**Hand-over after the visit to the network operator**

They want a pad-mounted outdoor transformer station for housing estates and small works: one closed unit, set down complete on a concrete pad with a cable pit. They would take 300 a year.

**Ratings**
- 630 kVA, 10 kV to 400 V, 50 Hz, Dyn11, 4% impedance, taps of ±2 × 2.5%.
- Insulation of the 12 kV class (42 kV for a minute, 75 kV impulse). Network fault level is 20 kA. Overhead lines are near, so expect lightning surges.
- Three single-core 10 kV cables come up from the pit. Six outgoing 400 V cables go down, at least 200 A each.
- At least 80 kvar of power-factor correction, switched in steps.

**Site**
- Full load all day, with outside air from −25 to 40 °C. Damp, dust, and wind to 35 m/s.
- IP33. Passers-by can touch it, so it must lock.
- All switching is by hand, from one long side. Doors open at least 90° and stay there.
- Nobody may get at the transformer, or at what protects it on the 10 kV side, until that circuit is off and earthed. This must be enforced mechanically, not by a rule book.

**Transport**
- At most 4.1 m long, 2.4 m deep and 2.6 m high over everything, and 5 t with oil.
- Their crane truck lifts with a spreader beam and plumb slings.

**Money**
- Works cost of €28,000 at most.

**Our side**
We are a medium-sized transformer and switchgear works. We have plate and sheet shops, presses, machining, welding, painting, core cutting, winding and oil treatment. Foundries, forges, potteries, moulders, platers, galvanisers, spring makers and electrical wholesalers supply the rest.

The designer's answer:

**What the ratings turn into**

630 kVA is 630,000 / (√3 × 10,000) = 36.4 A on the 10 kV side and 909 A at 400 V. With 4% impedance, a short circuit on the low-voltage (LV) side reaches 909 / 0.04 = 23 kA. I expect about 7 kW of losses at full load. Four cases size the station: this heat on a hot day, the fault forces, the lift, and a person with a door open.

**Three rooms in a row**

The transformer measures about 960 mm across its fins and 1,530 mm along them. The high-voltage (HV) cubicle is 1,500 mm deep.

- Cubicle in front of the transformer: even with the tank turned, 960 + 1,500 = 2,460 mm. That breaks the 2.4 m depth before any wall is drawn.
- Cubicle facing the end: its handles and fuses would face a short side, but the brief wants all switching from one long side.

So LV, transformer and HV stand side by side, all facing the front. The body is 3,400 × 2,000 mm, with four door leaves.

**A steel shell, lifted by its base**

A concrete shell with 80 mm walls and roof would weigh about 4.4 t. With some 2.8 t of equipment it misses the 5 t limit. I take a welded S235 frame with 2 mm DC01 wall trays, estimated at 1.4 t.

The roof slopes 3° and peaks at about 2,337 mm. A 20° roof on the same eaves would reach 2,667 mm.

Four 16 mm eyes reach out from the end channels. Their holes lie 95 mm out, so a plumb sling passes 35 mm outside the eaves. If only two eyes carry 4.2 t, each root sees 20.6 kN × 95 mm on a section 16 × 100 mm, or 73 MPa.

**Core, coils and 7 kW of heat**

- Twenty LV turns give 231 / 20 = 11.55 V a turn. With 317 cm² of net core, the flux density is 11.55 / (4.44 × 50 × 0.0317) = 1.64 T.
- The LV foil is 440 × 0.8 mm and carries 2.6 A/mm². The 3.2 mm HV wire carries 21 A, also 2.6 A/mm².
- The sealed tank has hollow fins of 1.2 mm steel, which flex as the oil swells. Fins and plain walls give about 26 m².
- The LV bushings pass through a stainless insert in the steel cover, because a steel ring round a single 909 A phase would heat.

The room must lose the same 7 kW. Natural draught over 1.35 m at 8 K gives only about 0.4 Pa. Two ceiling fans of 1,400 m³/h each hold the air's rise to about 8 K. Air enters through two louvred rear walls that span the fins' height, and leaves through the roof cavity and under the eaves. Slotted frames behind the louvres have 2.4 mm openings. Vents in the end walls serve the other two rooms.

**Fuses and an air switch on the 10 kV side**

A vacuum breaker with relays would clear faults on all three phases, but it strains the cost aim. I choose three 63 A fuses rated 50 kA, behind a hand-operated air load switch that we build ourselves, largely from flat parts. Surge arresters stand under the incoming bars.

Poles are 210 mm apart, which leaves 170 mm between the 40 mm incoming bars. The switch must not depend on the operator's speed, so a spring passes dead centre and throws the shaft. At either end, 840 N on a 45 mm arm gives the load shaft 38 N·m, against friction that I estimate at up to 29 N·m. The earthing shaft gets only 30 N·m, on a 35 mm arm. A slot in each drive rod lets the shaft run ahead of the handle.

**One order of access**

Warning lights or electric locks would fail with the supply, so mechanical parts enforce the order.

1. An upright bar between the two handles enters a notch in one disc or the other. The earthing switch can close only with the load switch open.
2. A hook on the earthing handle's axle holds the fuse door until the switch is earthed. With the door open, a pawl drops and keeps it earthed.
3. The shut earthing switch also frees a key, and only that key opens the mesh guards before the transformer.

**Carrying 909 A**

Copper bars of 60 × 10 mm run at 1.5 A/mm². Braided connectors keep the bars' movement off the porcelain. The bars pass an isolator and a 1,000 A main breaker rated 50 kA, then reach six 250 A feeder breakers rated 36 kA. Four capacitors of 30 kvar at 450 V stand behind a rear cover.

**What 300 a year allows**

This volume doesn't repay press tools for panels. Plates, panels and levers are laser-cut and folded, so they keep to one thickness and simple bends. The louvres are formed on the turret press. Fin walls are corrugated, coils wound, and porcelain turned before firing. Epoxy posts are cast round brass inserts. Only small strip parts, such as fuse clips, go to the multi-slide.

Breakers, fuses, arresters, fans, meters, capacitors, door locks, hinges, valves and glands are bought.

**Order of assembly**

1. Weld and coat the housing, then fit gland plates and the earth bar.
2. Build core and coils, hang them from the cover, lower them into the tank and set the transformer in from above.
3. Fit the LV bars, then lower the LV board, capacitor rack and HV cubicle.
4. Hang doors and guards while the top is open, then bolt on the roof and close the rear covers.

**Check against the brief**

The model that follows lacks the changes demanded below; all of them hold up its release.

- Size: met, 3,660 × 2,120 × 2,337 mm over eyes and eaves, within 4,100 × 2,400 × 2,600 mm.
- Mass: estimated at 4.2 t with oil; to be weighed.
- Wind on the station: met against tipping, 1.3 × 750 Pa × 8 m² × 1.2 m = 9 kN·m against 41 kN × 1 m.
- Ratio, Dyn11 connection, taps, impedance, insulation and 20 kA withstand: to be tested.
- Lightning: not shown. The arresters' residual voltage, with their leads' share, must be worked out against the 75 kV impulse level.
- Incoming cables: met, with a gland below each of the three incoming bars.
- Feeders: six breakers of 250 A face 200 A each, though together they can draw only 909 A. Not shown in the LV room's heat: their derating, and the main breaker's at 909 A, must be worked out. Correction: met, 120 × (400 / 450)² = 95 kvar in four steps, against 80.
- Full load at 40 °C: missed by estimate. Oil about 55 K above room air gives 40 + 8 + 55 = 103 °C, and the thermometer opens the main breaker at 95 °C. Full load holds to about 32 °C outside. Larger, heavier fins must bring the 55 K below 95 − 48 = 47 K, or lower still if mesh at the air outlet raises the 8 K. A heat run must confirm this. Operation at −25 °C is to be tested.
- IP33: missed at the air outlet and the doors' lower edges. The vents have 2.4 mm slots, but the eaves have 10 mm slots, the fan guards 9 mm gaps and the doors 6 mm drain holes. Mesh of 2.4 mm must cover eaves and drain holes, and the fans' flow be recalculated. Spray, dust and damp are to be tested.
- Doors: missed. The four outer leaves open 100°, but a stay with a wing nut holds each, and at 35 m/s, 750 Pa × 2 m² = 1.5 kN overpowers it. The fuse and board doors open only 85°, and no inner door has a stay. Every door needs a latching stay, and the 85° doors hinges that clear 90°. The right middle leaf must stop nearer 90°, as at 100° it leans into the fuse door's way. The latching stays' grip in wind, and wind on shut doors, are to be tested.
- Locking: met. Three leaves and both rear covers take padlocks, and the fourth leaf is trapped by its neighbour.
- Lifting by plumb slings: to be tested with a proof load.
- Switching by hand from one side: met for the feeders. The 10 kV handles face that side too, but can't count as met until the extension demanded below eases their 380 N. Missed for the capacitor bank, whose breakers are reached from the rear. The bank breaker must move to the board's front.
- Access only when off and earthed: the fuse door and guards open only in that order, but the target is missed. Gaps of 38 mm under the fuse door, and of 65 mm under and 35 mm above the guards, could let in a tool or a hand, and need screens. The earthing switch lies behind the fuses, so a blown fuse leaves its upper clip off but unearthed. Nothing interlocks the LV isolator either, so the 400 V network could feed back into the transformer room. The locks also follow the handles, not the blades, so a broken toggle spring could deceive them. The earthing switch needs blades at the upper clips, a lock for the open isolator's key, and interlocks driven by the shafts.
- Cost: not costed. Parts and hours, with the changes listed here, must be summed against €28,000 before release. The fuse switch, the flat laser-cut parts and the bought standard units serve it.

Weak spots:
- The load switch has no trip. One blown fuse leaves the transformer on two phases, and hot oil disconnects only the LV side. Fuse strikers and hot oil must trip it through a latched spring. It must then be tested to break the fault current that one blown fuse leaves in the other two poles.
- The main breaker's hot-oil trip needs the control supply; losing the supply trips nothing. A second supply unit on another phase must back up the first; with all phases dead, nothing heats the oil.
- The incoming cables stay live behind a rear cover, which relies on special bolts and a padlock. Only the feeding end's shut earthing switch may free that padlock's key; whether that switch can hold it is to be settled with the network operator.
- The handle needs an estimated 115 N·m, or about 380 N at its 300 mm arm.
- The spring's margin over friction is thin and must be tested. It needs more force, above all on the earthing shaft, which must turn twice the blades. The handles need a removable extension, cranked to pass beside the other handle, as a plain longer one would strike it.
- Replacing the transformer means lifting off the roof.

design.py (build123d, millimetres) builds the pieces and their assembly, and ends with product, the parts list, where each made piece names the folder of its shop programs. Its other words: bodies: what moves as one, the first standing still; joins: how the copies of a body hold; joints: a tree, each at 0 in the pose drawn; stops: copies that meet at the end of a range; loops: pins that close a linkage; followers: pushed along until they touch; springs: their two ends; order: each copy with the way it comes from, and how far; show: about six seconds of the product at work; bends: pressed aside as the other moves; yearly: how many are made in a year; spec: the ratings, loads, sizes and flows of such a product; tools: tool points with their payload; harnesses: wires and cables with their ends, holds and runs, cut to length; fills: oil, gas, sand, potting or vacuum in a vessel, not drawn. Part 1 of 11:

FILE: design.py
"""Outdoor box substation, 630 kVA, 10/0.4 kV: LV board, sealed oil transformer and fused HV load switch in one steel kiosk."""
from functools import cache
from math import acos, asin, atan2, cos, degrees, dist, radians, sin, sqrt, tan

from build123d import *


def span(size, middle=0):
    return middle - size / 2, middle + size / 2


def row(count, pitch, middle=0):
    return [middle + (k - (count - 1) / 2) * pitch for k in range(count)]


def grid(us, vs):
    return [(u, v) for u in us for v in vs]


def polar(radius, angle, centre=(0, 0)):
    return centre[0] + radius * cos(radians(angle)), centre[1] + radius * sin(radians(angle))


def heading(a, b):
    return degrees(atan2(b[1] - a[1], b[0] - a[0]))


def shifted(spots, u, v):
    return [(a + u, b + v) for a, b in spots]


UP, DOWN, FRONT, BACK, LEFT, RIGHT = (0, 0, 1), (0, 0, -1), (0, -1, 0), (0, 1, 0), (-1, 0, 0), (1, 0, 0)
SIDES = (-1, 1)
CUT = Mode.SUBTRACT
THROUGH = (-4000, 4000)
BEND_R, CORNER_GAP = 4, 0.3  # of folded panels

# ---- Fasteners, by thread size
PITCH = {4: 0.7, 5: 0.8, 6: 1, 8: 1.25, 10: 1.5, 12: 1.75, 16: 2}
CLEAR = {4: 4.5, 5: 5.5, 6: 6.6, 8: 9, 10: 11, 12: 13.5, 16: 17.5}
FLATS = {5: 8, 6: 10, 8: 13, 10: 15, 12: 18, 16: 24, 22: 27, 30: 46}
COLLAR = {5: 11.8, 6: 14.2, 8: 18, 10: 22, 12: 26, 16: 34.5}
SCREW_D, SCREW_PILOT, SCREW_CLEAR = 4.8, 3.8, 5.5  # sheet-metal screws
TIE_SLOT, TIE_SPAN = (3, 8), 12  # a cable tie goes through two slots
FREE_SEAL = {2: 2.5, 3: 4, 4: 5, 6: 8}  # a seal's gap, and the thickness that is squeezed into it

# ---- Base and frame
WIDTH, TOP = 3400, 2220
DEPTH = 2000
SHEET = 2  # walls, doors and roof
BASE_H, BASE_FLANGE, BASE_WALL = 140, 60, 6  # the channel whose web is the sill
BEARER = (120, 60, 6)  # channel: web, flange, wall
FLOOR_ANGLE, FLOOR_ANGLE_Y = (50, 100, 6), 500  # each backs a lifting eye
FLOOR_T = 3
FLOOR = BASE_H - BASE_WALL + FLOOR_T
POST, MID_POST, POST_WALL, POST_R = 60, 100, 3, 5
POST_X = (-850, 730)
LINTEL = TOP - POST
WALL_H, WALL_Z = LINTEL - BASE_H, (LINTEL + BASE_H) / 2
INNER_X, INNER_Y = WIDTH / 2 - POST, DEPTH / 2 - POST
ANCHOR_D, ANCHOR_Y, ANCHOR_LUG = 22, 720, (100, 70, 12)  # outside the end channels, for M20 anchors in the pad
LIFT_EYE_T, LIFT_EYE_R, LIFT_REACH = 16, 35, 95  # a plumb sling passes outside the eaves

# ---- Where the three units stand, and what the floor has for them
TX_X, LV_X, HV_X = sum(POST_X) / 2, -1270, 1200
GEAR_Y = -680  # fronts of LV board and HV cubicle
BOARD_DEPTH, CUBICLE_DEPTH, SILL_W, TOE = 360, 1500, 110, 28
GEAR_DOOR_SWING, LATCH_SLOT = 85, 10
PAD_D, PAD_H, TX_FEET = 70, 24, (660, 820)
NUT_HOLES = span(480)  # in one nut plate
BOARD_FEET, CUBICLE_FEET = grid(NUT_HOLES, (-TOE, BOARD_DEPTH + TOE)), grid(NUT_HOLES, (-TOE, CUBICLE_DEPTH + TOE))
RACK_Y, RACK_FEET = 640, grid(NUT_HOLES, (30, 110))  # all four within reach of the rear hatch
LV_GLANDS, LV_GLAND_Y, LV_GLAND_D, LV_PIT = row(6, 110), GEAR_Y + 92, 63, (636, 90)  # the cables rise in front of plate and neutral bar
POLE_PITCH = 210
HV_GLANDS, HV_GLAND_Y, HV_GLAND_D, HV_PIT = row(3, POLE_PITCH), GEAR_Y + 1270, 50, (560, 140)
GLAND_PLATE_T, PLATE_LAP = 6, 25
FLAP, FLAP_Y, FLAP_T, FLAP_TONGUE, FLAP_SLIT = (590, 290), 280, 1, (570, 84), 1.5  # arc relief under the HV cubicle, into the cable pit
BOSS_D, BOSS_H = 30, 25  # earthing bosses, M10
EARTH_BAR_Y, EARTH_BAR_W, EARTH_BAR_T, EARTH_BAR_HOLES = -850, 40, 6, row(6, 60)
NUT_PLATE, NUT_PLATE_T, NUT_STRIP_T = 36, 10, 8
SITE_EARTH_X, BOND_TIE_X, BOND_TIE_Y = 1200, 620, (-560, -220)

# ---- Walls, vents and partitions
WALL_FLANGE = 30
VENT_WALL_W = (POST_X[1] - POST_X[0] - MID_POST) / 2
PLAIN_WALL_W = INNER_Y - VENT_WALL_W / 2
REAR_BAYS = ((-INNER_X, POST_X[0] - MID_POST / 2), (POST_X[1] + MID_POST / 2, INNER_X))
VENT_W, VENT_H, VENT_DEPTH, VENT_RIM, VENT_Z = 560, 1100, 25, 25, -360  # as high as the fins, so that all the fans' air passes them
VENT_T, LOUVRE_W, LOUVRE_H, LOUVRES = 1.5, 16, 10, row(50, 22, VENT_Z)  # 0.21 m2 clear in each wall
HATCH_W, HATCH_H, HATCH_LAP, HATCH_SEAL = 580, 1500, 50, 3
HATCH_BOLT_X, HATCH_BOLT_Y = span(HATCH_W + HATCH_LAP), row(3, 700)
HATCH_BOLTS = grid(HATCH_BOLT_X, HATCH_BOLT_Y)
STAPLE, STAPLE_AT = (30, 6), (0, (HATCH_H + HATCH_LAP) / 2)  # the cover hangs on it, and is padlocked there
PARTITION_X = (POST_X[0] + WALL_FLANGE / 2, POST_X[1] - WALL_FLANGE / 2)  # their faces, toward the transformer
PARTITION_H, PARTITION_Z, PARTITION_RIB = LINTEL - FLOOR, (LINTEL + FLOOR) / 2, 520
BAR_W, BAR_T, BAR_R = 60, 10, 12  # LV main bars and their bend radius
BAR_Z, LV_BUSHING_Y, BAR_WINDOW = 1980, row(4, 150), (600, 120)
CABLE_Y, CABLE_Z, CABLE_WAYS, CABLE_WINDOW, CABLE_GLAND_D = -230, 380, row(3, 100), (300, 100), 40
BARRIER_T = 6
BOND_HOLE, CONTROL_HOLE, GROMMET_D = (-20, 240), (-800, 2080), 32  # y and z in each partition
TIE_RAIL, TIE_RAIL_Z = (40, 18), CONTROL_HOLE[1] - 22  # carries the control cables through the transformer room

# ---- Roof
EAVES, FASCIA = 60, (2235, 2281)
SLOPE = 3
KERB_X, KERB_Y = WIDTH / 2 - 20, DEPTH / 2 - 20
KERB_FLANGE, KERB_SLOTS, CEILING_T = 40, row(32, 100), 1.5
AIR_SLOT, AIR_SLOT_ROWS = (90, 10), row(3, 13, 38)  # the fans' air passes the rafters and leaves under the eaves all round
ATTIC = TOP + CEILING_T
RAFTER_X = (-KERB_X, POST_X[0], TX_X, POST_X[1])  # and a last one, turned about
CLEAT, CLEAT_T = 50, 6
CLEAT_Y = span(2 * INNER_Y - CLEAT)
ROOF_BOLTS = grid([x + dx for x in (LV_X, HV_X) for dx in NUT_HOLES], CLEAT_Y)
SOCKET, SOCKET_Y, SOCKET_H, SOCKET_HOLE = 30, 500, 95, 36  # lifting sockets M16 on two rafters
SOCKET_X = [x - SOCKET / 2 for x in POST_X]
FAN_CUT, FAN_X, FAN_BOX, FAN_DROP, FAN_CASE, FAN_PLATE_T = 270, span(800), 380, 80, 260, 2
FAN_SCREWS = grid(span(300), span(300))
LAMP_X, LAMP_SCREWS = (LV_X, TX_X + 210, HV_X), span(260)
LAMP_HOLES = [x + dx for x in LAMP_X for dx in LAMP_SCREWS]

# ---- Doors; a leaf's own z points out of its face
DOOR_H, DOOR_Z, DOOR_PROUD = 2128, 1118, 30
DOOR_EDGE, POST_GAP, MEETING_GAP = 1686, 42, 8
DOOR_GAP, DOOR_LIP, MEETING_LAP = 6, 18, 22  # the leaf's edge is folded back to a lip that faces the frame
STRIP_GAP = 1.5  # from the meeting strip's ends to sill and lintel
SEAL_W, SEAL_FREE = 12, 9  # a hollow seal on the lip: 40 N a metre, 230 N a leaf
LEAVES = {  # hinge edge, free edge
    "LV": (-DOOR_EDGE, POST_X[0] - POST_GAP / 2), "Left": (POST_X[0] + POST_GAP / 2, TX_X - MEETING_GAP / 2),
    "Right": (POST_X[1] - POST_GAP / 2, TX_X + MEETING_GAP / 2), "HV": (DOOR_EDGE, POST_X[1] + POST_GAP / 2)}
LOCKED = ("LV", "Right", "HV")
DOOR_SWING = 100
DOOR_DRAIN = 6
HINGE_D, HINGE_HALF, HINGE_WASHER, HINGE_Z = 16, 34, 2, 845
HINGE_PIN, HINGE_REACH, HINGE_FOOT, HINGE_PAD = 9, 24, 15, 13
HINGE_OFF = 13.5  # of the axis from the post
RIB_L, RIB_T = 1800, 1.5
STAY_PIVOT, STAY_POST = (200, 35), (280, 52)  # from the hinge: along the leaf and inward
STAY_W, STAY_T, STAY_LIFT, STAY_SLOT, BRACKET_T = 25, 4, 6, 8.6, 3
BRAID_Z, BRAID_INSET, LUG_T, STUD_FOOT = 1750, 130, 1.2, 3

# ---- Locks
LOCK_W, LOCK_H, LOCK_INSET = 96, 208, 100
LID_W, LID_TOP, LID_FOOT = 76, 95, -63
LOCK_PROUD, LOCK_LEDGE = 14, 8
LID_PIVOT, LID_PIN, LID_SWING = (89, 11), 3, 110
POCKET_W, POCKET_Y, POCKET_DEPTH, POCKET_WALL = 64, (-50, 68), 16, 3
LOCK_SCREWS = grid(span(82), span(150))
SPINDLE_Y, SPINDLE_D, SPINDLE_FLATS = WALL_Z - DOOR_Z, 12, 9
DISC_Z, DISC_T, LINK_T, LOCK_PLAY = -44, 4, 3, 0.5
LOCK_CRANK, LOCK_LINK, LOCK_RIVET = 28, 100, 6
LOCK_BAR_W, LOCK_BAR_T, LOCK_REACH = 20, 8, WALL_H / 2 - 5
LOCK_BAR_Z = DISC_Z - DISC_T - LINK_T - LOCK_PLAY
FORK_Y, GUIDE_Y, KEEPER_H, KEEPER_T = 260, 950, 30, 15
SHOOT_D, SHOOT_THROW, SHOOT_L, SHOOT_PAD_T, SHOOT_SCREWS = 12, 32, 170, 8, grid(span(46), [-110])  # bolts of the lockless leaf

# ---- Mesh guards of the transformer room, and the latch of all inner doors
INNER_DEPTH, INNER_GAP, INNER_SWING = 20, 3, 90
GUARD_W, GUARD_H, GUARD_Z, GUARD_HINGE_Z = VENT_WALL_W - 2 * INNER_GAP, 1920, 1165, 750
GUARD_ROWS, GUARD_LATCH = row(10, 180), 270
GUARD_Y, GUARD_TAB = -INNER_Y - INNER_DEPTH, 60
MULLION, MULLION_FOOT_T = (80, 20, 3, 4), 8
MULLION_H, MULLION_BOLTS = TOP - 10 - FLOOR, grid(span(40), (BASE_H + 18, TOP - POST / 2))
LATCH_D, LATCH_INSET, LATCH_GRIP, LATCH_CAM, LATCH_CAM_T = 22, 58, 40, 45, 4
LATCHES = [("Guard lock", "Guard lock barrel")] * 2 + [("Latch case", "Latch knob"), ("Board lock", "Board lock insert")]  # guards, fuse door, board door

# ---- Transformer tank, from the middle of its skids' underside; LV side toward -x
TANK_W, TANK_L = 500, 1230  # inside
SKID, SKID_L = (120, 60, 6), 760
TANK_FLOOR_T, BAND_H, BAND_T = 6, 140, 4
FIN_T, FIN_GAP, FIN_PITCH, FIN_RIM, FIN_WALL_H = 1.2, 6, 45, 15, 830
SIDE_FINS, END_FINS = (26, 225), (10, 150)  # count and depth: 26 m2 with the plain walls
RIM = (50, 100, 8)
BAND_RIB, FIN_TIE = (80, 40, 4, 6), (4, 20)  # a box tube takes the long fin wall's thrust; two flats tie its fins' tips
GASKET_T, TANK_COVER_T = 6, 8
TANK_Z = SKID[1] + TANK_FLOOR_T
RIM_Z = TANK_Z + BAND_H + FIN_WALL_H + RIM[1]
COVER_Z = RIM_Z + GASKET_T + TANK_COVER_T
BOLT_LINE, SIDE_BOLTS, END_BOLTS = 30, row(10, 130), row(4, 140)
COVER_BOLTS = grid(span(TANK_W + 2 * BOLT_LINE), SIDE_BOLTS) + grid(END_BOLTS, span(TANK_L + 2 * BOLT_LINE))
DRAIN_Z, DRAIN_REACH, G1, G1_PITCH, VALVE_L, VALVE_THREAD = 40, 60, 33.25, 2.309, 74, 16
OIL_LITRES, TANK_BAR = 490, 0.35

# ---- Core and coils: 317 cm2 net, 11.55 V a turn, 1.64 T, taps of +-2 x 2.5%
LV_WINDING = {"turns": 20, "wire": [440, 0.8], "cover": "bare", "amps": 909, "volts": 231}
HV_WINDING = {"turns": 909, "wire": 3.2, "cover": "enamel", "amps": 21, "volts": 10500}  # on the highest tap; 866 turns at 10 kV
CORE_SHEET = 0.27
CORE_STEPS = ((204, 64), (180, 116), (150, 154), (114, 180), (70, 202))  # width of the sheets, stack up to that step
LIMB_PITCH, COIL_H, END_RING_T, CORE_LIFT = 390, 440, 20, 30
YOKE_PITCH = COIL_H + 2 * END_RING_T + CORE_STEPS[0][0]
CORE_Z = TANK_Z + CORE_LIFT + CORE_STEPS[0][0] / 2 + YOKE_PITCH / 2
LIMB_Y, YOKE_Z = row(3, LIMB_PITCH), span(YOKE_PITCH, CORE_Z)
COIL_LAYERS = {"Core tube": (216, 222), "Inner duct mat": (222, 232), "LV coil": (232, 278), "Middle duct mat": (278, 288), "Coil barrier": (288, 294), "Outer duct mat": (294, 304), "HV coil": (304, 370)}
CLAMP, CLAMP_L, CLAMP_LINER = (120, 60, 6), 1100, 3
CLAMP_X = CORE_STEPS[-1][1] / 2 + CLAMP_LINER
YOKE_STUD_Y, TIE_X, TIE_Y, HANGER_Y = 525, 140, LIMB_PITCH / 2, 530
HANGER_W, HANGER_T, HANGER_BOLT, HANGER_SET = 40, 8, 36, 5  # the cover's height is set to the tank's depth, within 5 either way
PLANK_L, PLANK_W, PLANK_H, PLANK_NOTCH, STRAP_T = 2 * LIMB_PITCH + 220, 55, (CORE_STEPS[0][0] - CLAMP[0]) / 2, (130, 28), 6
OIL_GROOVE, OIL_GROOVES = (36, 8), row(7, 45)
LEAD_W, LEAD_T, LEAD_ROOT, LEAD_OFFSET = 40, 8, -126, 26
PHASE_LEAD_X, STAR_LEAD_X, PHASE_LINK_Z, STAR_Z = -193, -213, 930, 860

# ---- Bushings and what else the cover carries
LV_BUSHING_X, LV_HOLE, LV_STEM = -175, 56, 30  # bushing 1/1250: tank hole 56, stem M30 x 2
LV_INSERT = (110, 560)  # non-magnetic, so that no steel rings a single phase
LV_CONE_H, LV_FOOT_H, BUSHING_SEAL, STEM_SEAL, STEM_CAP = 75, 37, 3, 4, 6
SPADE_D, SPADE_T, SPADE_HOLE, SPADE_ENDS = 40, 12, -125, (-20, 25)
FLAG_Z, FLAG_H, FLAG_T, FLAG_HOLES = 130, 50, 12, (210, 250)
FLAG_W, FLAG_EAR, FLAG_BORE, FLAG_SLIT, PINCH_AT, LV_STEM_TOP = 45, 10, 40, 2, (28, 18), 162
HV_BUSHING_X, HV_BUSHING_Y, HV_HOLE, HV_STUD_CIRCLE = 150, row(3, 300), 74, 123  # tank hole 24/250, which serves 12 kV too: 74, four M10 on 123
HV_FLANGE_H, HV_TAIL, HV_TOP, HV_SHEDS, HALF_RING_T = 20, -70, 225, (75, 120, 165), 6
HV_SEAT_T, HV_LUG_T, HV_TIP, HV_COLLAR = 12, 3, 24, 10
NECK_Y, NECK_H, NECK_THREAD, NECK_SEAL = (300, 450), 40, 48, 2  # relief valve and oil gauge
POCKET_AT, LIFT_LUGS, LIFT_LUG_T = (190, -560), grid(span(360), span(900)), 12

# ---- Tap switch: a bridge joins two of each phase's six studs
TAP_Y, TAP_R, TAP_STEP, TAP_POST_R, TAP_INDEX_R = -420, 85, 15, 115, 60
TAP_STUDS = [polar(TAP_R, 120 * phase + a) for phase in range(3) for a in row(6, TAP_STEP)]
TAP_POSTS = [polar(TAP_POST_R, 60 + 120 * phase) for phase in range(3)]
TAP_BRIDGES = [polar(TAP_R, 120 * phase) for phase in range(3)]
TAP_DECK_Z, TAP_DECK_T, TAP_HEAD = -88, 10, 5
BRIDGE_H, BRIDGE_T, BRIDGE_LEGS, BRIDGE_LIFT = 14, 2, span(36), 3  # a contact spring, squeezed 5.5, presses each bridge down with 40 N a stud
TAP_ROTOR_Z, TAP_ROTOR_T = TAP_DECK_Z + TAP_HEAD + BRIDGE_H, 10
TAP_HANDLE, TAP_STOP_R, TAP_FOOT, TAP_TAIL = (120, 18, 10), 50, 4, 24
TAP_STOPS = [polar(TAP_STOP_R, a) for a in span(4 * TAP_STEP + 2 * degrees(acos((TAP_HANDLE[1] - TAP_HANDLE[2]) / TAP_HANDLE[0]) - acos((TAP_HANDLE[1] + 5) / TAP_STOP_R)), -90)]
TAP_POST_L = -TANK_COVER_T - TAP_FOOT - TAP_DECK_Z
TAP_SHAFT, TAP_ENDS, TAP_FLATS, TAP_GLAND_H, TAP_PLATE_T, TAP_HANDLE_T, TAP_SEAL_Z = 20, 16, 12, 40, 6, 10, 20

# ---- HV cubicle
CUBICLE_W, CUBICLE_H, SIDE_FLANGE, PANEL_FLANGE = 830, 1980, 20, 25
JAMB_LEFT, JAMB_DEPTH, FUSE_DOOR_TOP, KICK = 290, 120, 1330, 40
LINER_X, LINER_T, LINER_SPAN = 358, 3, (380, 1900)  # closes the jamb to a box, and is the axles' second bearing
FRONT_PANEL = ((-CUBICLE_W / 2, JAMB_LEFT), (FUSE_DOOR_TOP - 15, CUBICLE_H - PANEL_FLANGE))
FUSE_DOOR = ((-CUBICLE_W / 2 - 4, JAMB_LEFT + 15), (KICK, FUSE_DOOR_TOP))
FUSE_LATCH, HOOK_X, HOOK_T, HOOK_R, TONGUE_T = (JAMB_LEFT - 35, 900), 267, 8, (35, 52), 4
HOOK_HEEL, HOOK_STEP = 44, -45  # the hook's radius behind the step that the pawl drops against, and the heading of that step
PAWL_PIVOT, PAWL_TOOTH, PAWL_HEIGHT, PAWL_NOSE, PAWL_DROP, PAWL_PIN = (-25, 72), (58, 44), 162, 8, 9, (16, 12)  # from the earthing axle
WINDOW_PANE, WINDOW_AT, INDICATOR_AT = (400, 160), (30, -30), (30, 180)
SHIELD_SCREWS, SHIELD_T = row(3, 280), 5
CABLE_HATCH, CABLE_HATCH_HEIGHT = (1000, 480), 830  # in the back: height and width; its cover passes the kiosk's rear hatch
HEATER_AT, HEATER_SCREWS, HEATER_INLET = (-490, 250), span(150), -625  # on the left side: y and z
FUSE_BRAID_Z = 800
SENSE_TIE_X, SENSE_TIE_HEIGHT, SENSE_TIE_Y, SENSE_TIE_Z = row(3, POLE_PITCH, -60), 1440, (0, -300, -560), 1950  # leads of the live indicator
CUBICLE_EARTH_AT, CUBICLE_EARTH_HOLES = (200, 250), row(3, 75)  # bond and arresters, cable screens, earthing switch
ARRESTER_TIE, SCREEN_TIE = (CUBICLE_EARTH_AT[0] + CUBICLE_EARTH_HOLES[0], 450), (CUBICLE_EARTH_AT[0], 380)

# ---- Load switch, fuses and earthing switch: u is forward of the wall that carries them, h above the middle row of posts
SWITCH_DEPTH, SWITCH_HEIGHT, SWITCH_WALL_H = 760, 1340, 1690
CHEEK_X, CHEEK_T, CHEEK_H, CHEEK_DEPTH, CHEEK_FLANGE = 300, 6, (-660, 330), 110, 40
SWITCH_BOLTS = grid(span(2 * CHEEK_X + 50), (CHEEK_H[0] + 25, CHEEK_H[1] - 25))
CROSS_MEMBER, POST_ROWS, REAR_ROWS = (70, 40, 4), (280, 0, -460), (200, -240)  # two rows of posts carry the droppers, each on a member of the frame
INSULATOR_R, SHED_R = 30, 42
POLES, INSULATOR_H, INSULATOR_BOLTS, TOP_INSERT, FOOT_INSERT = row(3, POLE_PITCH), 145, span(24), (44, 20), (30, 30)
TERMINAL_W, TERMINAL_T, TERMINAL_R, TERMINAL_U = 40, 6, 8, CHEEK_DEPTH + INSULATOR_H
BLADE_X, BLADE_W, BLADE_T, BLADE_L, BLADE_BOLTS, HORN_T, HORN_L = -32, 30, 5, 270, (190, 212), 4, 325
BLADE_PIVOT, MAIN_SHAFT, EARTH_SHAFT = (TERMINAL_U + 40, 20), (70, 140), (70, -560)
LOAD_SWING, EARTH_SWING = 120, 90  # of the shafts; the load switch's blades open by 60
CRANK, CRANK_SHUT, BLADE_ARM, PIN_D, PIN_HEAD = 42.5, 110, 70, 10, 16  # near the shut position the cranks double the shaft's torque
CRANK_PIN, BLADE_PIN = polar(CRANK, CRANK_SHUT, MAIN_SHAFT), polar(BLADE_ARM, 90, BLADE_PIVOT)
HORN_W, HORN_LAG, HORN_EAR, BLADE_ANCHOR = 15, 30, polar(32, 75), (120, 0)  # the fingers hold the horn back so many degrees; then it flies after the blade
ANCHOR_PIN, ANCHOR_NECK, ANCHOR_TOP = 4, 9.5, 11.5  # heights over the blade
HORN_SPRING = {"wire": 1.6, "outer": 10, "active_coils": 46, "free_length": 89}  # 55 N at rest, 95 N drawn back
EARTH_BLADE_L, EARTH_BLADE_RIVETS, EARTH_BLADE_BOLT = 235, (45, 70), 155
BLADE_GAP = TERMINAL_T - 0.4  # of an open pair of blades
CONTACT_SPRING = {"wire": 1.6, "outer": 12, "active_coils": 4, "free_length": 22.5, "fitted_length": 17}  # 80 N
SPRING_POCKET = (12.5, CONTACT_SPRING["fitted_length"] + BRIDGE_T - BRIDGE_H)  # in the tap rotor
HINGE_SPRING = {"wire": 2.5, "outer": 16, "active_coils": 3, "free_length": 20, "fitted_length": 16}  # 215 N on the blades, none on the horn
HORN_SEAT, HORN_PLAY, BLADE_BEVEL = 14, 0.3, (4, 20)  # the bevel's width and angle
BEVEL_RISE, PIVOT_HEAD = BLADE_BEVEL[0] * tan(radians(BLADE_BEVEL[1])), (20, 17)
PIVOT_GRIP = 2 * BLADE_T + TERMINAL_T + HINGE_SPRING["fitted_length"]
CHUTE_T, CHUTE_GAP, CHUTE_BOLTS, CHUTE_RIVETS = 4, 6, ((-16, 300), (-16, 335)), ((40, 346), (115, 346))
FINGER_T, FINGER_W, FINGER_BOW, FINGER_WIPE = 0.5, 35, 2, (18, 68)  # on closing the horn meets the fingers 14 degrees out, the blades their tongue at 6
ARC_BLOCK_T, FINGER_H = CHUTE_GAP - 2 * FINGER_T, sum(h for _, h in CHUTE_BOLTS) / 2
FUSE_BODY, FUSE_D, FUSE_CAP, FUSE_CAP_L = 292, 76, 45, 33  # HV fuse 292
CLIP_H, CLIP_LIFT, CLIP_T, CLIP_LEAN, CLIP_LIP, CLIP_SET = (-75, -75 - FUSE_BODY - FUSE_CAP_L), 50, 0.8, -5, 16, 8  # its legs are bent 8 degrees further than they sit
DROPPER_LAP, FUSE_LUG = 410, -602
DROPPER_TOP, DROPPER_SHELF, DROPPER_END, ARRESTER_U, ARRESTER_H = 490, -340, (-490, -420), -270, 260
SHAFT_D, JOURNAL_D, SHAFT_FLATS, BEARING_D, BEARING_L, BEARING_BOLTS = 30, 25, 19, 34, 12, span(52)
LEVER_T, LEVER_X, TOGGLE_X, ROD_W, ROD_T = 10, 370, -350, 24, 8
LEVER_SINK, SHAFT_SHORT = 26.9, 2  # the rod's slotted end slides over the lever's hub: its screw lies flush, and the shaft ends below the head
PIN_GRIPS = {"Link pin": 2 * BLADE_T + TERMINAL_T + 0.4, "Rod pin": LEVER_T + ROD_T + 0.4}
TOGGLE_R, SPRING_X, SPRING_SPAN, SPRING_PIN, SPRING_D, SPRING_WIRE = 60, -388, 274, 16, 40, 6
SPRING_COILS, SPRING_STRETCH = 22, 55  # 840 N at either end: 38 N m on the load shaft against 29 of friction at most, 30 on the earthing shaft; about 115 N m at the handle
LOST_MOTION = span(46)  # a slot in each rod: the handle drives the shaft well past dead centre either way, and the spring throws it on with the handle at rest
CRANK_HUB, CRANK_NOSE, ANCHOR_HOLE = 25, 17, 12.2
TAIL_W, TAIL_L, STOP_TURN, STOP_R, STOP_ROOT, STOP_D, BUFFER_D, BUFFER_L = 24, 64, 102, 66, 40, 17.5, 63, 32
HANDLE_DEPTH, HANDLE_HEIGHTS, HANDLE_L, HANDLE_W, HANDLE_SWING = 70, (1200, 620), 300, 25, 120
HANDLE_CRANK, LEVER_LAG, DISC_R, NOTCH, AXLE_D, AXLE_FLATS = 52, 15, 65, 12, 20, 16
BRAKE_D, BRAKE_BORE, BRAKE_T, BRAKE_H = 40, 20.4, 1, 1.6  # disc spring DIN 2093 C 40, 2.3 high when free: its friction holds a handle
INTERLOCK_D, INTERLOCK_PLAY, INTERLOCK_GUIDES, INTERLOCK_GUIDE_T = 10, 0.5, span(200), 6
INTERLOCK_W, INTERLOCK_T, KNOB_STUD, KNOB_TAP = 40, 8, 9, 12  # the bar stands on edge against the handles' torque; its tips are as wide as the key lock's bolt
KEY_AT, KEY_BLADE, KEY_SCREWS = (392, -190), (3, 9, 25), span(56)  # the trapped-key lock: x, and height over the earthing axle
KEY_BOLT_L = 80

# ---- LV board: heights from the floor, z forward of the mounting plate
BOARD_W, BOARD_H, BOARD_DOOR_TOP = 696, 1930, 1915
BOARD_SILL, BOARD_TOP_RISE, BOARD_TOP_SCREWS = (-20, SILL_W / 2), 130, grid(span(BOARD_W + 26), [230])  # the sill from the board's face outward; the top's upstand nearly meets the ceiling
BOARD_DOOR, BOARD_LATCH = (span(BOARD_W + 8), (KICK, BOARD_DOOR_TOP)), (BOARD_W / 2 - 35, 1100)
PLATE_DEPTH, PLATE_T, PLATE_SPAN = 130, 2.5, (330, 1790)
STANDOFF_H, RAIL_W, RAIL_HOLES, EARTH_WAYS = 50, 60, row(5, 120), row(6, 120)
UNITS = {  # width, height, depth, pole pitch, height of the pads, terminals from the middle, their bolts' thread and places, fixing screws' thread and places
    "Feeder breaker": (105, 165, 86, 35, 30, 71, 8, [0], 5, [(-17.5, -45), (17.5, 45)]),
    "Main breaker": (210, 300, 146, 70, 20, 125, 10, span(25), 6, grid(span(70), span(160))),
    "Isolator": (360, 220, 110, 120, 20, 85, 10, span(25), 6, grid(span(330), span(90)))}
FEEDER_X, FEEDER_HEIGHT, FEEDER_LIFT, BRACKET_BOLTS = row(6, 112), 520, 60, grid(span(600), span(172))
MAIN_HEIGHT, ISOLATOR_HEIGHT, SCREW_SEAT, TOGGLE_SWING = 1290, 1650, 20, 30
BUS_HEIGHTS, BUS_L, BUS_POSTS, BUS_FEED_X = (940, 820, 700), 670, ((-259, 290), (-224, 224), (-189, 259)), row(3, 140)
BRANCH_W, BRANCH_T, NECK_W = 20, 6, 50
LAP_BOLTS = ((-14, -14), (14, 14))  # two M12 where bars cross
BRAID_SPAN, BRAID_LAP, BRAID_BOW = (280, 400), 60, 14  # over the cover: a flexible connector frees each bushing from its bar
BAR_SPACER, BAR_SPACER_Z, CROSSING_HOLE = (40, 10), 560, 16
LINK_X, LINK_HEIGHT, LINK_RAIL_DEPTH = RAIL_HOLES[:0:-1], BAR_Z - FLOOR + BAR_T, 320  # N, W, V, U
NEUTRAL_HEIGHT, NEUTRAL_POSTS, NEUTRAL_RISER_POSTS, EARTH_HEIGHT, OUTGOING_HOLES = 250, (-240, 120), (1080, 1700), 130, (-300, -180, -120, -60, 60, 180)
CT_X, CT_T, CT_TOP = POST_X[0] - 130, 30, 62.5
AUX_RAILS, AUX_RAIL_L, DIN_RAIL_H = ((-212, MAIN_HEIGHT), (212, MAIN_HEIGHT), (253, 1510)), 170, 7.5
MODULES = {  # width along the rail, height, depth of the shoulders, depth, terminals in a row, their height over the rail
    "Surge protector": (54, 90, 44, 68, 3, 22), "Meter breaker": (54, 85, 44, 68, 3, 22), "Control breaker": (18, 85, 44, 68, 1, 22), "Control supply": (36, 90, 44, 60, 4, 22),
    "Fan relay": (18, 85, 44, 60, 2, 22), "Terminal strip": (144, 56, 28, 40, 24, 16),
    "Bank breaker": (105, 150, 70, 78, 3, 28), "Capacitor breaker": (54, 85, 44, 68, 3, 22), "Capacitor contactor": (55, 122, 80, 115, 3, 62)}
METER_HEIGHT, METER_X, CONTROLLER_X = 1830, row(4, 100, -130), row(2, 125, 200)
METERS = {"Panel meter": (72, 68, 45), "Energy meter": (96, 92, 70), "Power factor controller": (96, 92, 60), "Live indicator": (72, 68, 45)}  # bezel, cut-out, depth
SPREADER_TAP, NEUTRAL_TAP, PLATE_EARTH = 100, 1812, (-200, 1120)  # M6, for the control circuits
CONTROL_FUSE = (24, 72)
BANK_TAP_X, BANK_RISE = (70, 80, 65), 95  # the capacitors' cables leave the busbars here, and pass the plate so much higher
LEVEL_TIES = {"lights": (-282, 1185), "meters": (-242, 1185), "feed": (-244, 1385), "strip right": (289, 1410), "strip left": (217, 1410), "relays": (175, 1185)}  # on the mounting plate
UPRIGHT_TIES = {"left top": (-322, 1740), "left": (-322, 1400), "left foot": (-322, 1235), "right": (145, 1335), "field": (275, 1650), "field top": (290, 1760)}
DOOR_LOOM_HEIGHT, LOOM_BRIDGE_T, LOOM_BRIDGE = 1730, 1.2, (30, 10, 8)  # length, width and height of the bridge that holds the loom at the hinge

# ---- Capacitor bank behind the rear cover
RACK_W, RACK_H, RACK_DEPTH, RACK_BASE_T, SHELF_HEIGHT, RACK_RAIL_HEIGHT, RACK_RAIL_L = 560, 1150, 140, 4, 420, 950, 545
CAN_X, CAN_D, CAN_H = row(4, 130), 116, 245
CAN_BLOCK = (54, 40, 35)
STEP_PITCH = MODULES["Capacitor breaker"][0] + MODULES["Capacitor contactor"][0]
FEED_TIES, COIL_TIES = grid(row(3, STEP_PITCH, 20), [795]), grid(row(4, STEP_PITCH, 45), [1070])

# ---- Cables and leads
LINK_CABLE_D, TERMINATION_L, RISER_X = 22, 230, 500
CABLE_BRIDGE, CABLE_BRIDGE_L, CABLE_BRIDGE_Z, BANK_BRIDGE = (30, 4), 700, 1250, (95, 1350)
BRIDGE_REACH = PARTITION_X[1] - RISER_X - LINK_CABLE_D / 2
BOND_HOLES = (1, 2, 4)  # of the main earth bar: LV board, tank, cubicle
COIL_R, FINISH_ANGLE = COIL_LAYERS["HV coil"][1] / 2, 25
LEAD_BOARD_X, LEAD_BOARD_T, BATTEN_X, BATTEN_T = 215, 12, 200, 20  # their outer edges carry the HV leads
TAP_LANES, LINE_LANES = [TAP_Y + y for y in (0, 70, -50)], HV_BUSHING_Y  # where the leads rise
TAP_LEVELS, DELTA_LEVELS = (160, 230, 300), (40, 90)  # below the top of the coils


# ======== Sketches and features that the pieces share

def at(x=0, y=0, z=0, way=UP, turn=0):
    """A place whose z points along way, turned about it; on a level way its y points up."""
    across = {BACK: LEFT, RIGHT: BACK, LEFT: FRONT}.get(way, RIGHT)
    return Location(Plane((x, y, z), across, way)) * Rot(0, 0, turn)


def outline(*corners):
    """A sketch through corners (u, v) or (u, v, radius)."""
    points, turns = [Vector(c[0], c[1]) for c in corners], []
    for k, (corner, p) in enumerate(zip(corners, points)):
        if len(corner) == 2:
            turns.append((p,))
            continue
        back, on = (points[k - 1] - p).normalized(), (points[(k + 1) % len(points)] - p).normalized()
        half, r = acos(back.dot(on)) / 2, corner[2]
        turns.append((p + back * (r / tan(half)), p + (back + on).normalized() * (r / sin(half) - r), p + on * (r / tan(half))))
    with BuildSketch(mode=Mode.PRIVATE) as shape:
        with BuildLine():
            for k, turn in enumerate(turns):
                if (turns[k - 1][-1] - turn[0]).length > 1e-6:
                    Line(turns[k - 1][-1], turn[0])
                if len(turn) == 3:
                    ThreePointArc(*turn)
        make_face()
    return shape.sketch


def folded(t, *corners, r=None):
    """The section of a strip, t thick, bent along its middle line; the inner radius is r, t, or a corner's third number."""
    points, sides = [Vector(c[0], c[1]) for c in corners], {-1: [], 1: []}
    ways = [(b - a).normalized() for a, b in zip(points, points[1:])]
    for k, (corner, p) in enumerate(zip(corners, points)):
        a, b = ways[max(k - 1, 0)], ways[min(k, len(ways) - 1)]
        mitre = Vector(-a.Y - b.Y, a.X + b.X) * (t / 2 / (1 + a.dot(b)))
        inner = corner[2] if len(corner) == 3 else r or t
        for side in SIDES:
            q = p + mitre * side
            sides[side].append((q.X, q.Y, inner + t * (a.cross(b).Z * side < 0)) if 0 < k < len(ways) else (q.X, q.Y))
    return outline(*sides[-1], *sides[1][::-1])


def oblong(us, vs, r=0):
    return outline(*[(us[i], vs[j], r) if r else (us[i], vs[j]) for i, j in ((0, 0), (1, 0), (1, 1), (0, 1))])


def lever(length, hub, tip):
    """A link or crank along u, from a round end of radius hub at the origin to one of radius tip."""
    lean = degrees(acos((hub - tip) / length))
    with BuildSketch(mode=Mode.PRIVATE) as shape:
        with BuildLine():
            root = ThreePointArc(polar(hub, lean), (-hub, 0), polar(hub, -lean))
            nose = ThreePointArc(polar(tip, -lean, (length, 0)), (length + tip, 0), polar(tip, lean, (length, 0)))
            Line(root @ 1, nose @ 0)
            Line(nose @ 1, root @ 0)
        make_face()
    return shape.sketch


def channel(web, flange, wall):
    """Back on u = 0, flanges toward +u."""
    h = web / 2
    return outline((0, -h), (flange, -h), (flange, wall - h), (wall, wall - h), (wall, h - wall), (flange, h - wall), (flange, h), (0, h))


def angle(level, upright, wall):
    """Heel at the origin, one leg toward +u, the other toward -v."""
    return outline((0, 0), (0, -upright), (wall, -upright), (wall, -wall), (level, -wall), (level, 0))


def box_tube(w, h, wall, r):
    with BuildSketch(mode=Mode.PRIVATE) as shape:
        RectangleRounded(w, h, r)
        RectangleRounded(w - 2 * wall, h - 2 * wall, r - wall, mode=CUT)
    return shape.sketch


def two_flats(d, flats, turn=0):
    with BuildSketch(mode=Mode.PRIVATE) as shape:
        Circle(d / 2)
        Rectangle(2 * d, flats, rotation=turn, mode=Mode.INTERSECT)
    return shape.sketch


def prism(sketch, between, plane=Plane.XY, mode=Mode.ADD):
    """Extrudes a sketch between two heights over a plane."""
    extrude(plane.offset(min(between)) * sketch, amount=abs(between[1] - between[0]), dir=plane.z_dir, mode=mode)


def block(xs, ys, zs, mode=Mode.ADD):
    with Locations(tuple(sum(ends) / 2 for ends in (xs, ys, zs))):
        Box(*(abs(b - a) for a, b in (xs, ys, zs)), mode=mode)


def rounds(d, between, spots=((0, 0),), plane=Plane.XY, mode=Mode.ADD):
    with BuildSketch(mode=Mode.PRIVATE) as shape:
        with Locations(*spots):
            Circle(d / 2)
    prism(shape.sketch, between, plane, mode)


def holes(d, spots=((0, 0),), between=THROUGH, plane=Plane.XY):
    rounds(d, between, spots, plane, CUT)


def windows(w, h, spots=((0, 0),), between=THROUGH, plane=Plane.XY, r=0, mode=CUT):
    opening = oblong(span(w), span(h), r).face()
    prism(Sketch([opening.moved(Location(spot)) for spot in spots]), between, plane, mode)


def tie_slots(level=(), upright=()):
    """Bridges for the ties of bundles that run along u, and along v."""
    if level:
        windows(*TIE_SLOT[::-1], [(u, v + dv) for u, v in level for dv in span(TIE_SPAN)])
    if upright:
        windows(*TIE_SLOT, [(u + du, v) for u, v in upright for du in span(TIE_SPAN)])


def mill_flats(flats, between):
    """Two flats on a shaft along z, square to y."""
    for s in SIDES:
        block(span(100), (s * flats / 2, s * 50), between, CUT)


def hexagon(flats, between, mode=Mode.ADD):
    prism(outline(*[polar(flats / sqrt(3), 60 * k) for k in range(6)]), between, mode=mode)


def turned(*profile, mode=Mode.ADD):
    """Revolves corners (radius, z) about z."""
    revolve(Plane.XZ * outline(*profile), Axis.Z, mode=mode)


def stepped(start, *steps):
    """A shaft along z from start, by steps (diameter, z of its end)."""
    starts = [start] + [z for _, z in steps]
    turned((0, start), *[(d / 2, z) for (d, end), begin in zip(steps, starts) for z in (begin, end)], (0, starts[-1]))


def tray(w, h, depth, t):
    """A panel with its face on z = 0 and four flanges toward -z, which close at the corners behind a relief."""
    for size, other, plane in ((w, h, Plane.XZ), (h, w, Plane.YZ)):
        edge = size / 2 - t / 2
        prism(folded(t, (-edge, -depth), (-edge, -t / 2), (edge, -t / 2), (edge, -depth), r=BEND_R), span(other - 2 * (t + BEND_R)), plane)
        windows(t, depth - t - BEND_R - 1, grid(span(2 * edge), [-(depth + t + BEND_R + 1) / 2]), span(other - 2 * (t + CORNER_GAP)), plane, mode=Mode.ADD)


# ======== Standard parts

@cache
def make_bolt(d, length):
    with BuildPart() as bolt:
        stepped(-length, (d, 0), (COLLAR[d], 0.2 * d))
        hexagon(FLATS[d], (0, d))
    return bolt.part


def make_penta_bolt(d, length):
    """Only the network operator's five-sided socket turns it."""
    with BuildPart() as bolt:
        stepped(-length, (d, 0), (COLLAR[d], 0.2 * d))
        prism(outline(*[polar(d, 72 * k) for k in range(5)]), (0, d))
    return bolt.part


@cache
def make_nut(d):
    with BuildPart() as nut:
        rounds(COLLAR[d], (0, 0.2 * d))
        hexagon(FLATS[d], (0, d))
        holes(d)
    return nut.part


@cache
def make_plain_nut(d, height):
    with BuildPart() as nut:
        hexagon(FLATS[d], (0, height))
        holes(d)
    return nut.part


@cache
def make_cap_screw(d, length):
    with BuildPart() as screw:
        stepped(-length, (d, 0), (1.5 * d + 1, d))
        hexagon(d - 1, (d / 2, d), CUT)
    return screw.part


def make_sunk_screw(d, length):
    with BuildPart() as screw:
        turned((0, -length), (d / 2, -length), (d / 2, -0.62 * d), (1.12 * d, 0), (0, 0))
        hexagon(0.6 * d, (-0.4 * d, 0), CUT)
    return screw.part


@cache
def make_tapping_screw(length):
    with BuildPart() as screw:
        turned((0, -length), (0.5, -length), (SCREW_D / 2, 3.8 - length), (SCREW_D / 2, 0), (4.55, 0), (4.55, 2.3), (3, 4), (0, 4))
        for w, h in ((4.4, 1), (1, 4.4)):  # cross recess
            windows(w, h, between=(1.8, 4))
    return screw.part


@cache
def make_rivet(d, grip):
    rim, dome = 0.875 * d, 0.6 * d
    with BuildPart() as rivet:
        turned((0, dome), (rim, dome, 0.95 * dome), (rim, 0), (d / 2, 0), (d / 2, -grip), (rim, -grip), (rim, -grip - dome, 0.95 * dome), (0, -grip - dome))
    return rivet.part


@cache
def make_ring(bore, outside, thickness):
    with BuildPart() as ring:
        rounds(outside, (0, thickness))
        holes(bore)
    return ring.part


@cache
def make_rod(d, length):
    with BuildPart() as rod:
        rounds(d, (-length, 0))
    return rod.part


def make_wing_nut(d):
    with BuildPart() as nut:
        turned((0, 0), (d, 0), (0.8 * d, 1.3 * d), (0, 1.3 * d))
        for s in SIDES:
            prism(outline((s * 0.7 * d, 0.3 * d), (s * 2.5 * d, 1.7 * d), (s * 2.5 * d, 2.6 * d, 2), (s * 1.6 * d, 2.6 * d), (s * 0.7 * d, 1.3 * d)), span(0.4 * d), Plane.XZ)
        holes(d)
    return nut.part


def make_e_clip(groove):
    with BuildPart() as clip:
        rounds(2 * groove, (0, 1))
        holes(groove)
        block((0, groove), span(0.85 * groove), (0, 1), CUT)
    return clip.part


# ======== Base and frame

def mitre(length, outer=0):
    """Cuts both ends of a member along x at 45 degrees; its outer face lies on y = outer."""
    for s in SIDES:
        prism(outline((s * length / 2, outer), (s * length / 2, outer + 100), (s * (length / 2 - 100), outer + 100)), THROUGH, mode=CUT)


def make_long_channel():
    with BuildPart() as member:
        prism(channel(BASE_H, BASE_FLANGE, BASE_WALL), span(WIDTH), Plane.YZ)
        mitre(WIDTH)
    return member.part


def make_end_channel():
    with BuildPart() as member:
        prism(channel(BASE_H, BASE_FLANGE, BASE_WALL), span(DEPTH), Plane.YZ)
        mitre(DEPTH)
    return member.part


def make_bearer():
    with BuildPart() as member:
        prism(channel(*BEARER), span(DEPTH - 2 * BASE_WALL), Plane.XZ)
    return member.part


def floor_bay(post_x):
    """From the end channel to the bearer under a partition."""
    return WIDTH / 2 - BASE_WALL - abs(post_x) - BEARER[1] / 2


def floor_angle(post_x):
    with BuildPart() as member:
        prism(angle(*FLOOR_ANGLE), span(floor_bay(post_x)), Plane.YZ)
    return member.part


def make_lv_floor_angle():
    return floor_angle(POST_X[0])


def make_hv_floor_angle():
    return floor_angle(POST_X[1])


def make_lifting_eye():
    """For a shackle of 4.75 t."""
    root, tip = FLOOR_ANGLE[1] / 2, LIFT_REACH + LIFT_EYE_R
    with BuildPart() as eye:
        prism(outline((-root, 0), (root, 0), (LIFT_EYE_R, tip, 30), (-LIFT_EYE_R, tip, 30)), span(LIFT_EYE_T), Plane.YZ)
        holes(26, [(0, LIFT_REACH)], plane=Plane.YZ)
    return eye.part


def make_anchor_lug():
    w, out, t = ANCHOR_LUG
    with BuildPart() as lug:
        prism(outline((0, -w / 2), (out, -w / 2, 20), (out, w / 2, 20), (0, w / 2)), (0, t))
        holes(ANCHOR_D, [(out - 32, 0)])
    return lug.part


def lap_screws(opening):
    """The screws of a plate that laps an opening."""
    bays = 1 + opening[0] // 600
    return grid(row(bays + 1, (opening[0] + PLATE_LAP) / bays), span(opening[1] + PLATE_LAP))


def lapped_opening(opening, u, v, tapped=5):
    windows(*opening, [(u, v)], r=8)
    holes(tapped, shifted(lap_screws(opening), u, v))


def lap_plate(opening, t):
    prism(oblong(span(opening[0] + 2 * PLATE_LAP), span(opening[1] + 2 * PLATE_LAP), 5), (0, t))
    holes(SCREW_CLEAR, lap_screws(opening))


def make_lv_floor():
    with BuildPart() as floor:
        block((-INNER_X - LV_X, POST_X[0] - LV_X), span(2 * INNER_Y), (-FLOOR_T, 0))
        lapped_opening(LV_PIT, 0, LV_GLAND_Y)
        holes(CLEAR[10], shifted(BOARD_FEET, 0, GEAR_Y) + shifted(RACK_FEET, 0, RACK_Y))
    return floor.part


def make_middle_floor():
    with BuildPart() as floor:
        block(span(POST_X[1] - POST_X[0]), span(2 * INNER_Y), (-FLOOR_T, 0))
        holes(PAD_D + 1, grid(*map(span, TX_FEET)))
        windows(120, 10, grid(span(300), row(4, 300)), r=5)  # spilt oil drains to the pit
        windows(4, 12, grid([s * x for s in SIDES for x in span(16, BOND_TIE_X)], BOND_TIE_Y))  # for ties
        holes(20, [(EARTH_BAR_HOLES[3], EARTH_BAR_Y - 65)])  # the site's earth conductor rises to the free hole of the main bar
    return floor.part


def make_hv_floor():
    with BuildPart() as floor:
        block((POST_X[1] - HV_X, INNER_X - HV_X), span(2 * INNER_Y), (-FLOOR_T, 0))
        lapped_opening(HV_PIT, 0, HV_GLAND_Y)
        lapped_opening(FLAP, 0, FLAP_Y)
        holes(CLEAR[10], shifted(CUBICLE_FEET, 0, GEAR_Y))
    return floor.part


def make_transformer_pad():
    return make_ring(16, PAD_D, PAD_H + FLOOR_T)


def make_earth_boss():
    with BuildPart() as boss:
        rounds(BOSS_D, (0, BOSS_H))
        holes(10, between=(BOSS_H - 19, BOSS_H))
    return boss.part


def make_nut_plate():
    with BuildPart() as plate:
        prism(oblong(span(2 * NUT_HOLES[1] + NUT_PLATE), span(NUT_PLATE), 4), (0, NUT_PLATE_T))
        holes(10, grid(NUT_HOLES, [0]))
    return plate.part


def make_main_earth_bar():
    with BuildPart() as bar:
        block((EARTH_BAR_HOLES[0] - 20, EARTH_BAR_HOLES[-1] + 20), span(EARTH_BAR_W), (0, EARTH_BAR_T))
        holes(CLEAR[10], grid(EARTH_BAR_HOLES[::5], [0]))
        holes(10, grid(EARTH_BAR_HOLES[1:5], [0]))
    return bar.part


def gland_plate(opening, xs, d):
    with BuildPart() as plate:
        lap_plate(opening, GLAND_PLATE_T)
        holes(d + 0.3, grid(xs, [0]))  # gland holes, 0.3 over the thread
    return plate.part


def make_lv_gland_plate():
    return gland_plate(LV_PIT, LV_GLANDS, LV_GLAND_D)


def make_hv_gland_plate():
    return gland_plate(HV_PIT, HV_GLANDS, HV_GLAND_D)


def make_link_gland_plate():
    return gland_plate(CABLE_WINDOW, CABLE_WAYS, CABLE_GLAND_D)


def gland(d, bore):
    with BuildPart() as body:
        turned((0, -15), (d / 2, -15), (d / 2, d, 0.1 * d), (0, d))
        hexagon(d + 10, (0, 8))
        hexagon(d + 10, (0.4 * d, 0.75 * d))
        holes(bore)
    return body.part


def gland_nut(d):
    with BuildPart() as nut:
        hexagon(d + 10, (0, 7))
        holes(d)
    return nut.part


def make_lv_gland():
    return gland(LV_GLAND_D, 42)


def make_hv_gland():
    return gland(HV_GLAND_D, 30)


def make_link_gland():
    return gland(CABLE_GLAND_D, 22)


def make_lv_gland_nut():
    return gland_nut(LV_GLAND_D)


def make_hv_gland_nut():
    return gland_nut(HV_GLAND_D)


def make_link_gland_nut():
    return gland_nut(CABLE_GLAND_D)


def post(width):
    with BuildPart() as member:
        prism(box_tube(width, POST, POST_WALL, POST_R), (0, WALL_H))
    return member.part


def make_corner_post():
    return post(POST)


def make_middle_post():
    return post(MID_POST)


def top_rail(length, mitred=True):
    with BuildPart() as member:
        prism(box_tube(POST, POST, POST_WALL, POST_R), span(length), Plane.YZ)
        if mitred:
            mitre(length, -POST / 2)
    return member.part


def make_front_rail():
    with BuildPart() as member:
        add(top_rail(WIDTH))
        holes(5, grid(LAMP_HOLES, [0]), (-POST, 0), Plane.XZ)
        holes(6, [(TX_X + x, 0) for x, _ in MULLION_BOLTS[::2]], (-POST, 0), Plane.XZ)
    return member.part


def make_rear_rail():
    return top_rail(WIDTH)


def make_end_rail():
    return top_rail(DEPTH)


def make_cross_rail():
    return top_rail(2 * INNER_Y, mitred=False)


def make_roof_cleat():
    with BuildPart() as cleat:
        block(span(2 * NUT_HOLES[1] + CLEAT), span(CLEAT), (-CLEAT_T, 0))
        holes(CLEAR[12], grid(NUT_HOLES, [0]))
    return cleat.part


# ======== Walls, vents and partitions

def make_plain_wall():
    with BuildPart() as wall:
        tray(PLAIN_WALL_W, WALL_H, WALL_FLANGE, SHEET)
    return wall.part

def louvre_form(length, width, height, slit):
    """A hood that is open toward -y and falls to its other three sides."""
    with BuildPart(mode=Mode.PRIVATE) as hood:
        prism(outline((slit, 0), (slit + width, 0), (slit, height)), span(length), Plane.YZ)
        prism(outline((-length / 2, 0), (length / 2, 0), (0, length / 2)), span(4 * width), Plane.XZ, Mode.INTERSECT)
    return hood.part


def vent_wall_blank():
    with BuildPart() as wall:
        tray(VENT_WALL_W, WALL_H, WALL_FLANGE, SHEET)
    return wall.part


def make_vent_wall():
    blank, hood = vent_wall_blank(), louvre_form(VENT_W, LOUVRE_W, LOUVRE_H, -LOUVRE_W / 2)
    with BuildPart() as wall:
        add(blank)
        for z, mode in ((0, Mode.ADD), (-SHEET, CUT)):
            with Locations(*[(0, y, z) for y in LOUVRES]):
                add(hood, mode=mode)
    return wall.part


def make_vent_frame():
    with BuildPart() as frame:
        tray(VENT_W + 2 * VENT_RIM, VENT_H + 2 * VENT_RIM, VENT_DEPTH, VENT_T)
        windows(180, 2.4, grid(row(3, 186), row(219, 5)))  # under 2.5 for IP3X
    return frame.part


def rear_wall(bay):
    with BuildPart() as wall:
        tray(bay[1] - bay[0], WALL_H, WALL_FLANGE, SHEET)
        windows(HATCH_W, HATCH_H, r=10)
        holes(CLEAR[8], HATCH_BOLTS)
    return wall.part


def make_lv_rear_wall():
    return rear_wall(REAR_BAYS[0])


def make_hv_rear_wall():
    return rear_wall(REAR_BAYS[1])


def make_nut_strip():
    with BuildPart() as strip:
        prism(oblong(span(25), span(HATCH_H), 3), (0, NUT_STRIP_T))
        holes(8, grid([0], HATCH_BOLT_Y))
    return strip.part


def make_rear_cover():
    with BuildPart() as cover:
        tray(HATCH_W + 2 * HATCH_LAP, HATCH_H + 2 * HATCH_LAP, 15, SHEET)
        holes(CLEAR[8] + 1, HATCH_BOLTS)
        windows(STAPLE[0] + 1, STAPLE[1] + 1, [(0, -STAPLE_AT[1])])
    return cover.part


def make_cover_staple():
    w = STAPLE[0] / 2
    with BuildPart() as staple:
        prism(outline((-w, 0), (w, 0), (w, 38, 12), (-w, 38, 12)), span(STAPLE[1]), Plane.XZ)
        holes(11, [(0, 24)], plane=Plane.XZ)
    return staple.part


def make_rear_cover_seal():
    with BuildPart() as seal:
        block(span(HATCH_W + 2 * HATCH_LAP - 20), span(HATCH_H + 2 * HATCH_LAP - 20), (0, FREE_SEAL[HATCH_SEAL]))
        windows(HATCH_W + 20, HATCH_H + 20)
        windows(*STAPLE, [STAPLE_AT])
        holes(CLEAR[8], HATCH_BOLTS)
    return seal.part


def partition(side, opening, y, z):
    with BuildPart() as wall:
        tray(2 * INNER_Y, PARTITION_H, WALL_FLANGE, SHEET)
        lapped_opening(opening, -side * y, z - PARTITION_Z, SCREW_PILOT)
        holes(GROMMET_D, [(-side * u, v - PARTITION_Z) for u, v in (BOND_HOLE, CONTROL_HOLE)])
    return wall.part


def make_lv_partition():
    return partition(-1, BAR_WINDOW, 0, BAR_Z)


def make_hv_partition():
    return partition(1, CABLE_WINDOW, CABLE_Y, CABLE_Z)


def grommet(sheet):
    r = GROMMET_D / 2
    with BuildPart() as ring:
        turned((r - 3, 3), (r + 3, 3, 1), (r + 3, 0), (r, 0), (r, -sheet), (r + 1, -sheet), (r - 1, -sheet - 4), (r - 3, -sheet - 4))
    return ring.part


def make_grommet():
    return grommet(SHEET)


def make_fan_grommet():
    return grommet(CEILING_T)


def make_plate_grommet():
    return grommet(PLATE_T)


def make_bar_barrier():
    with BuildPart() as barrier:
        lap_plate(BAR_WINDOW, BARRIER_T)
        windows(BAR_W + 5, BAR_T + 2, grid(LV_BUSHING_Y, [0.5]))
    return barrier.part
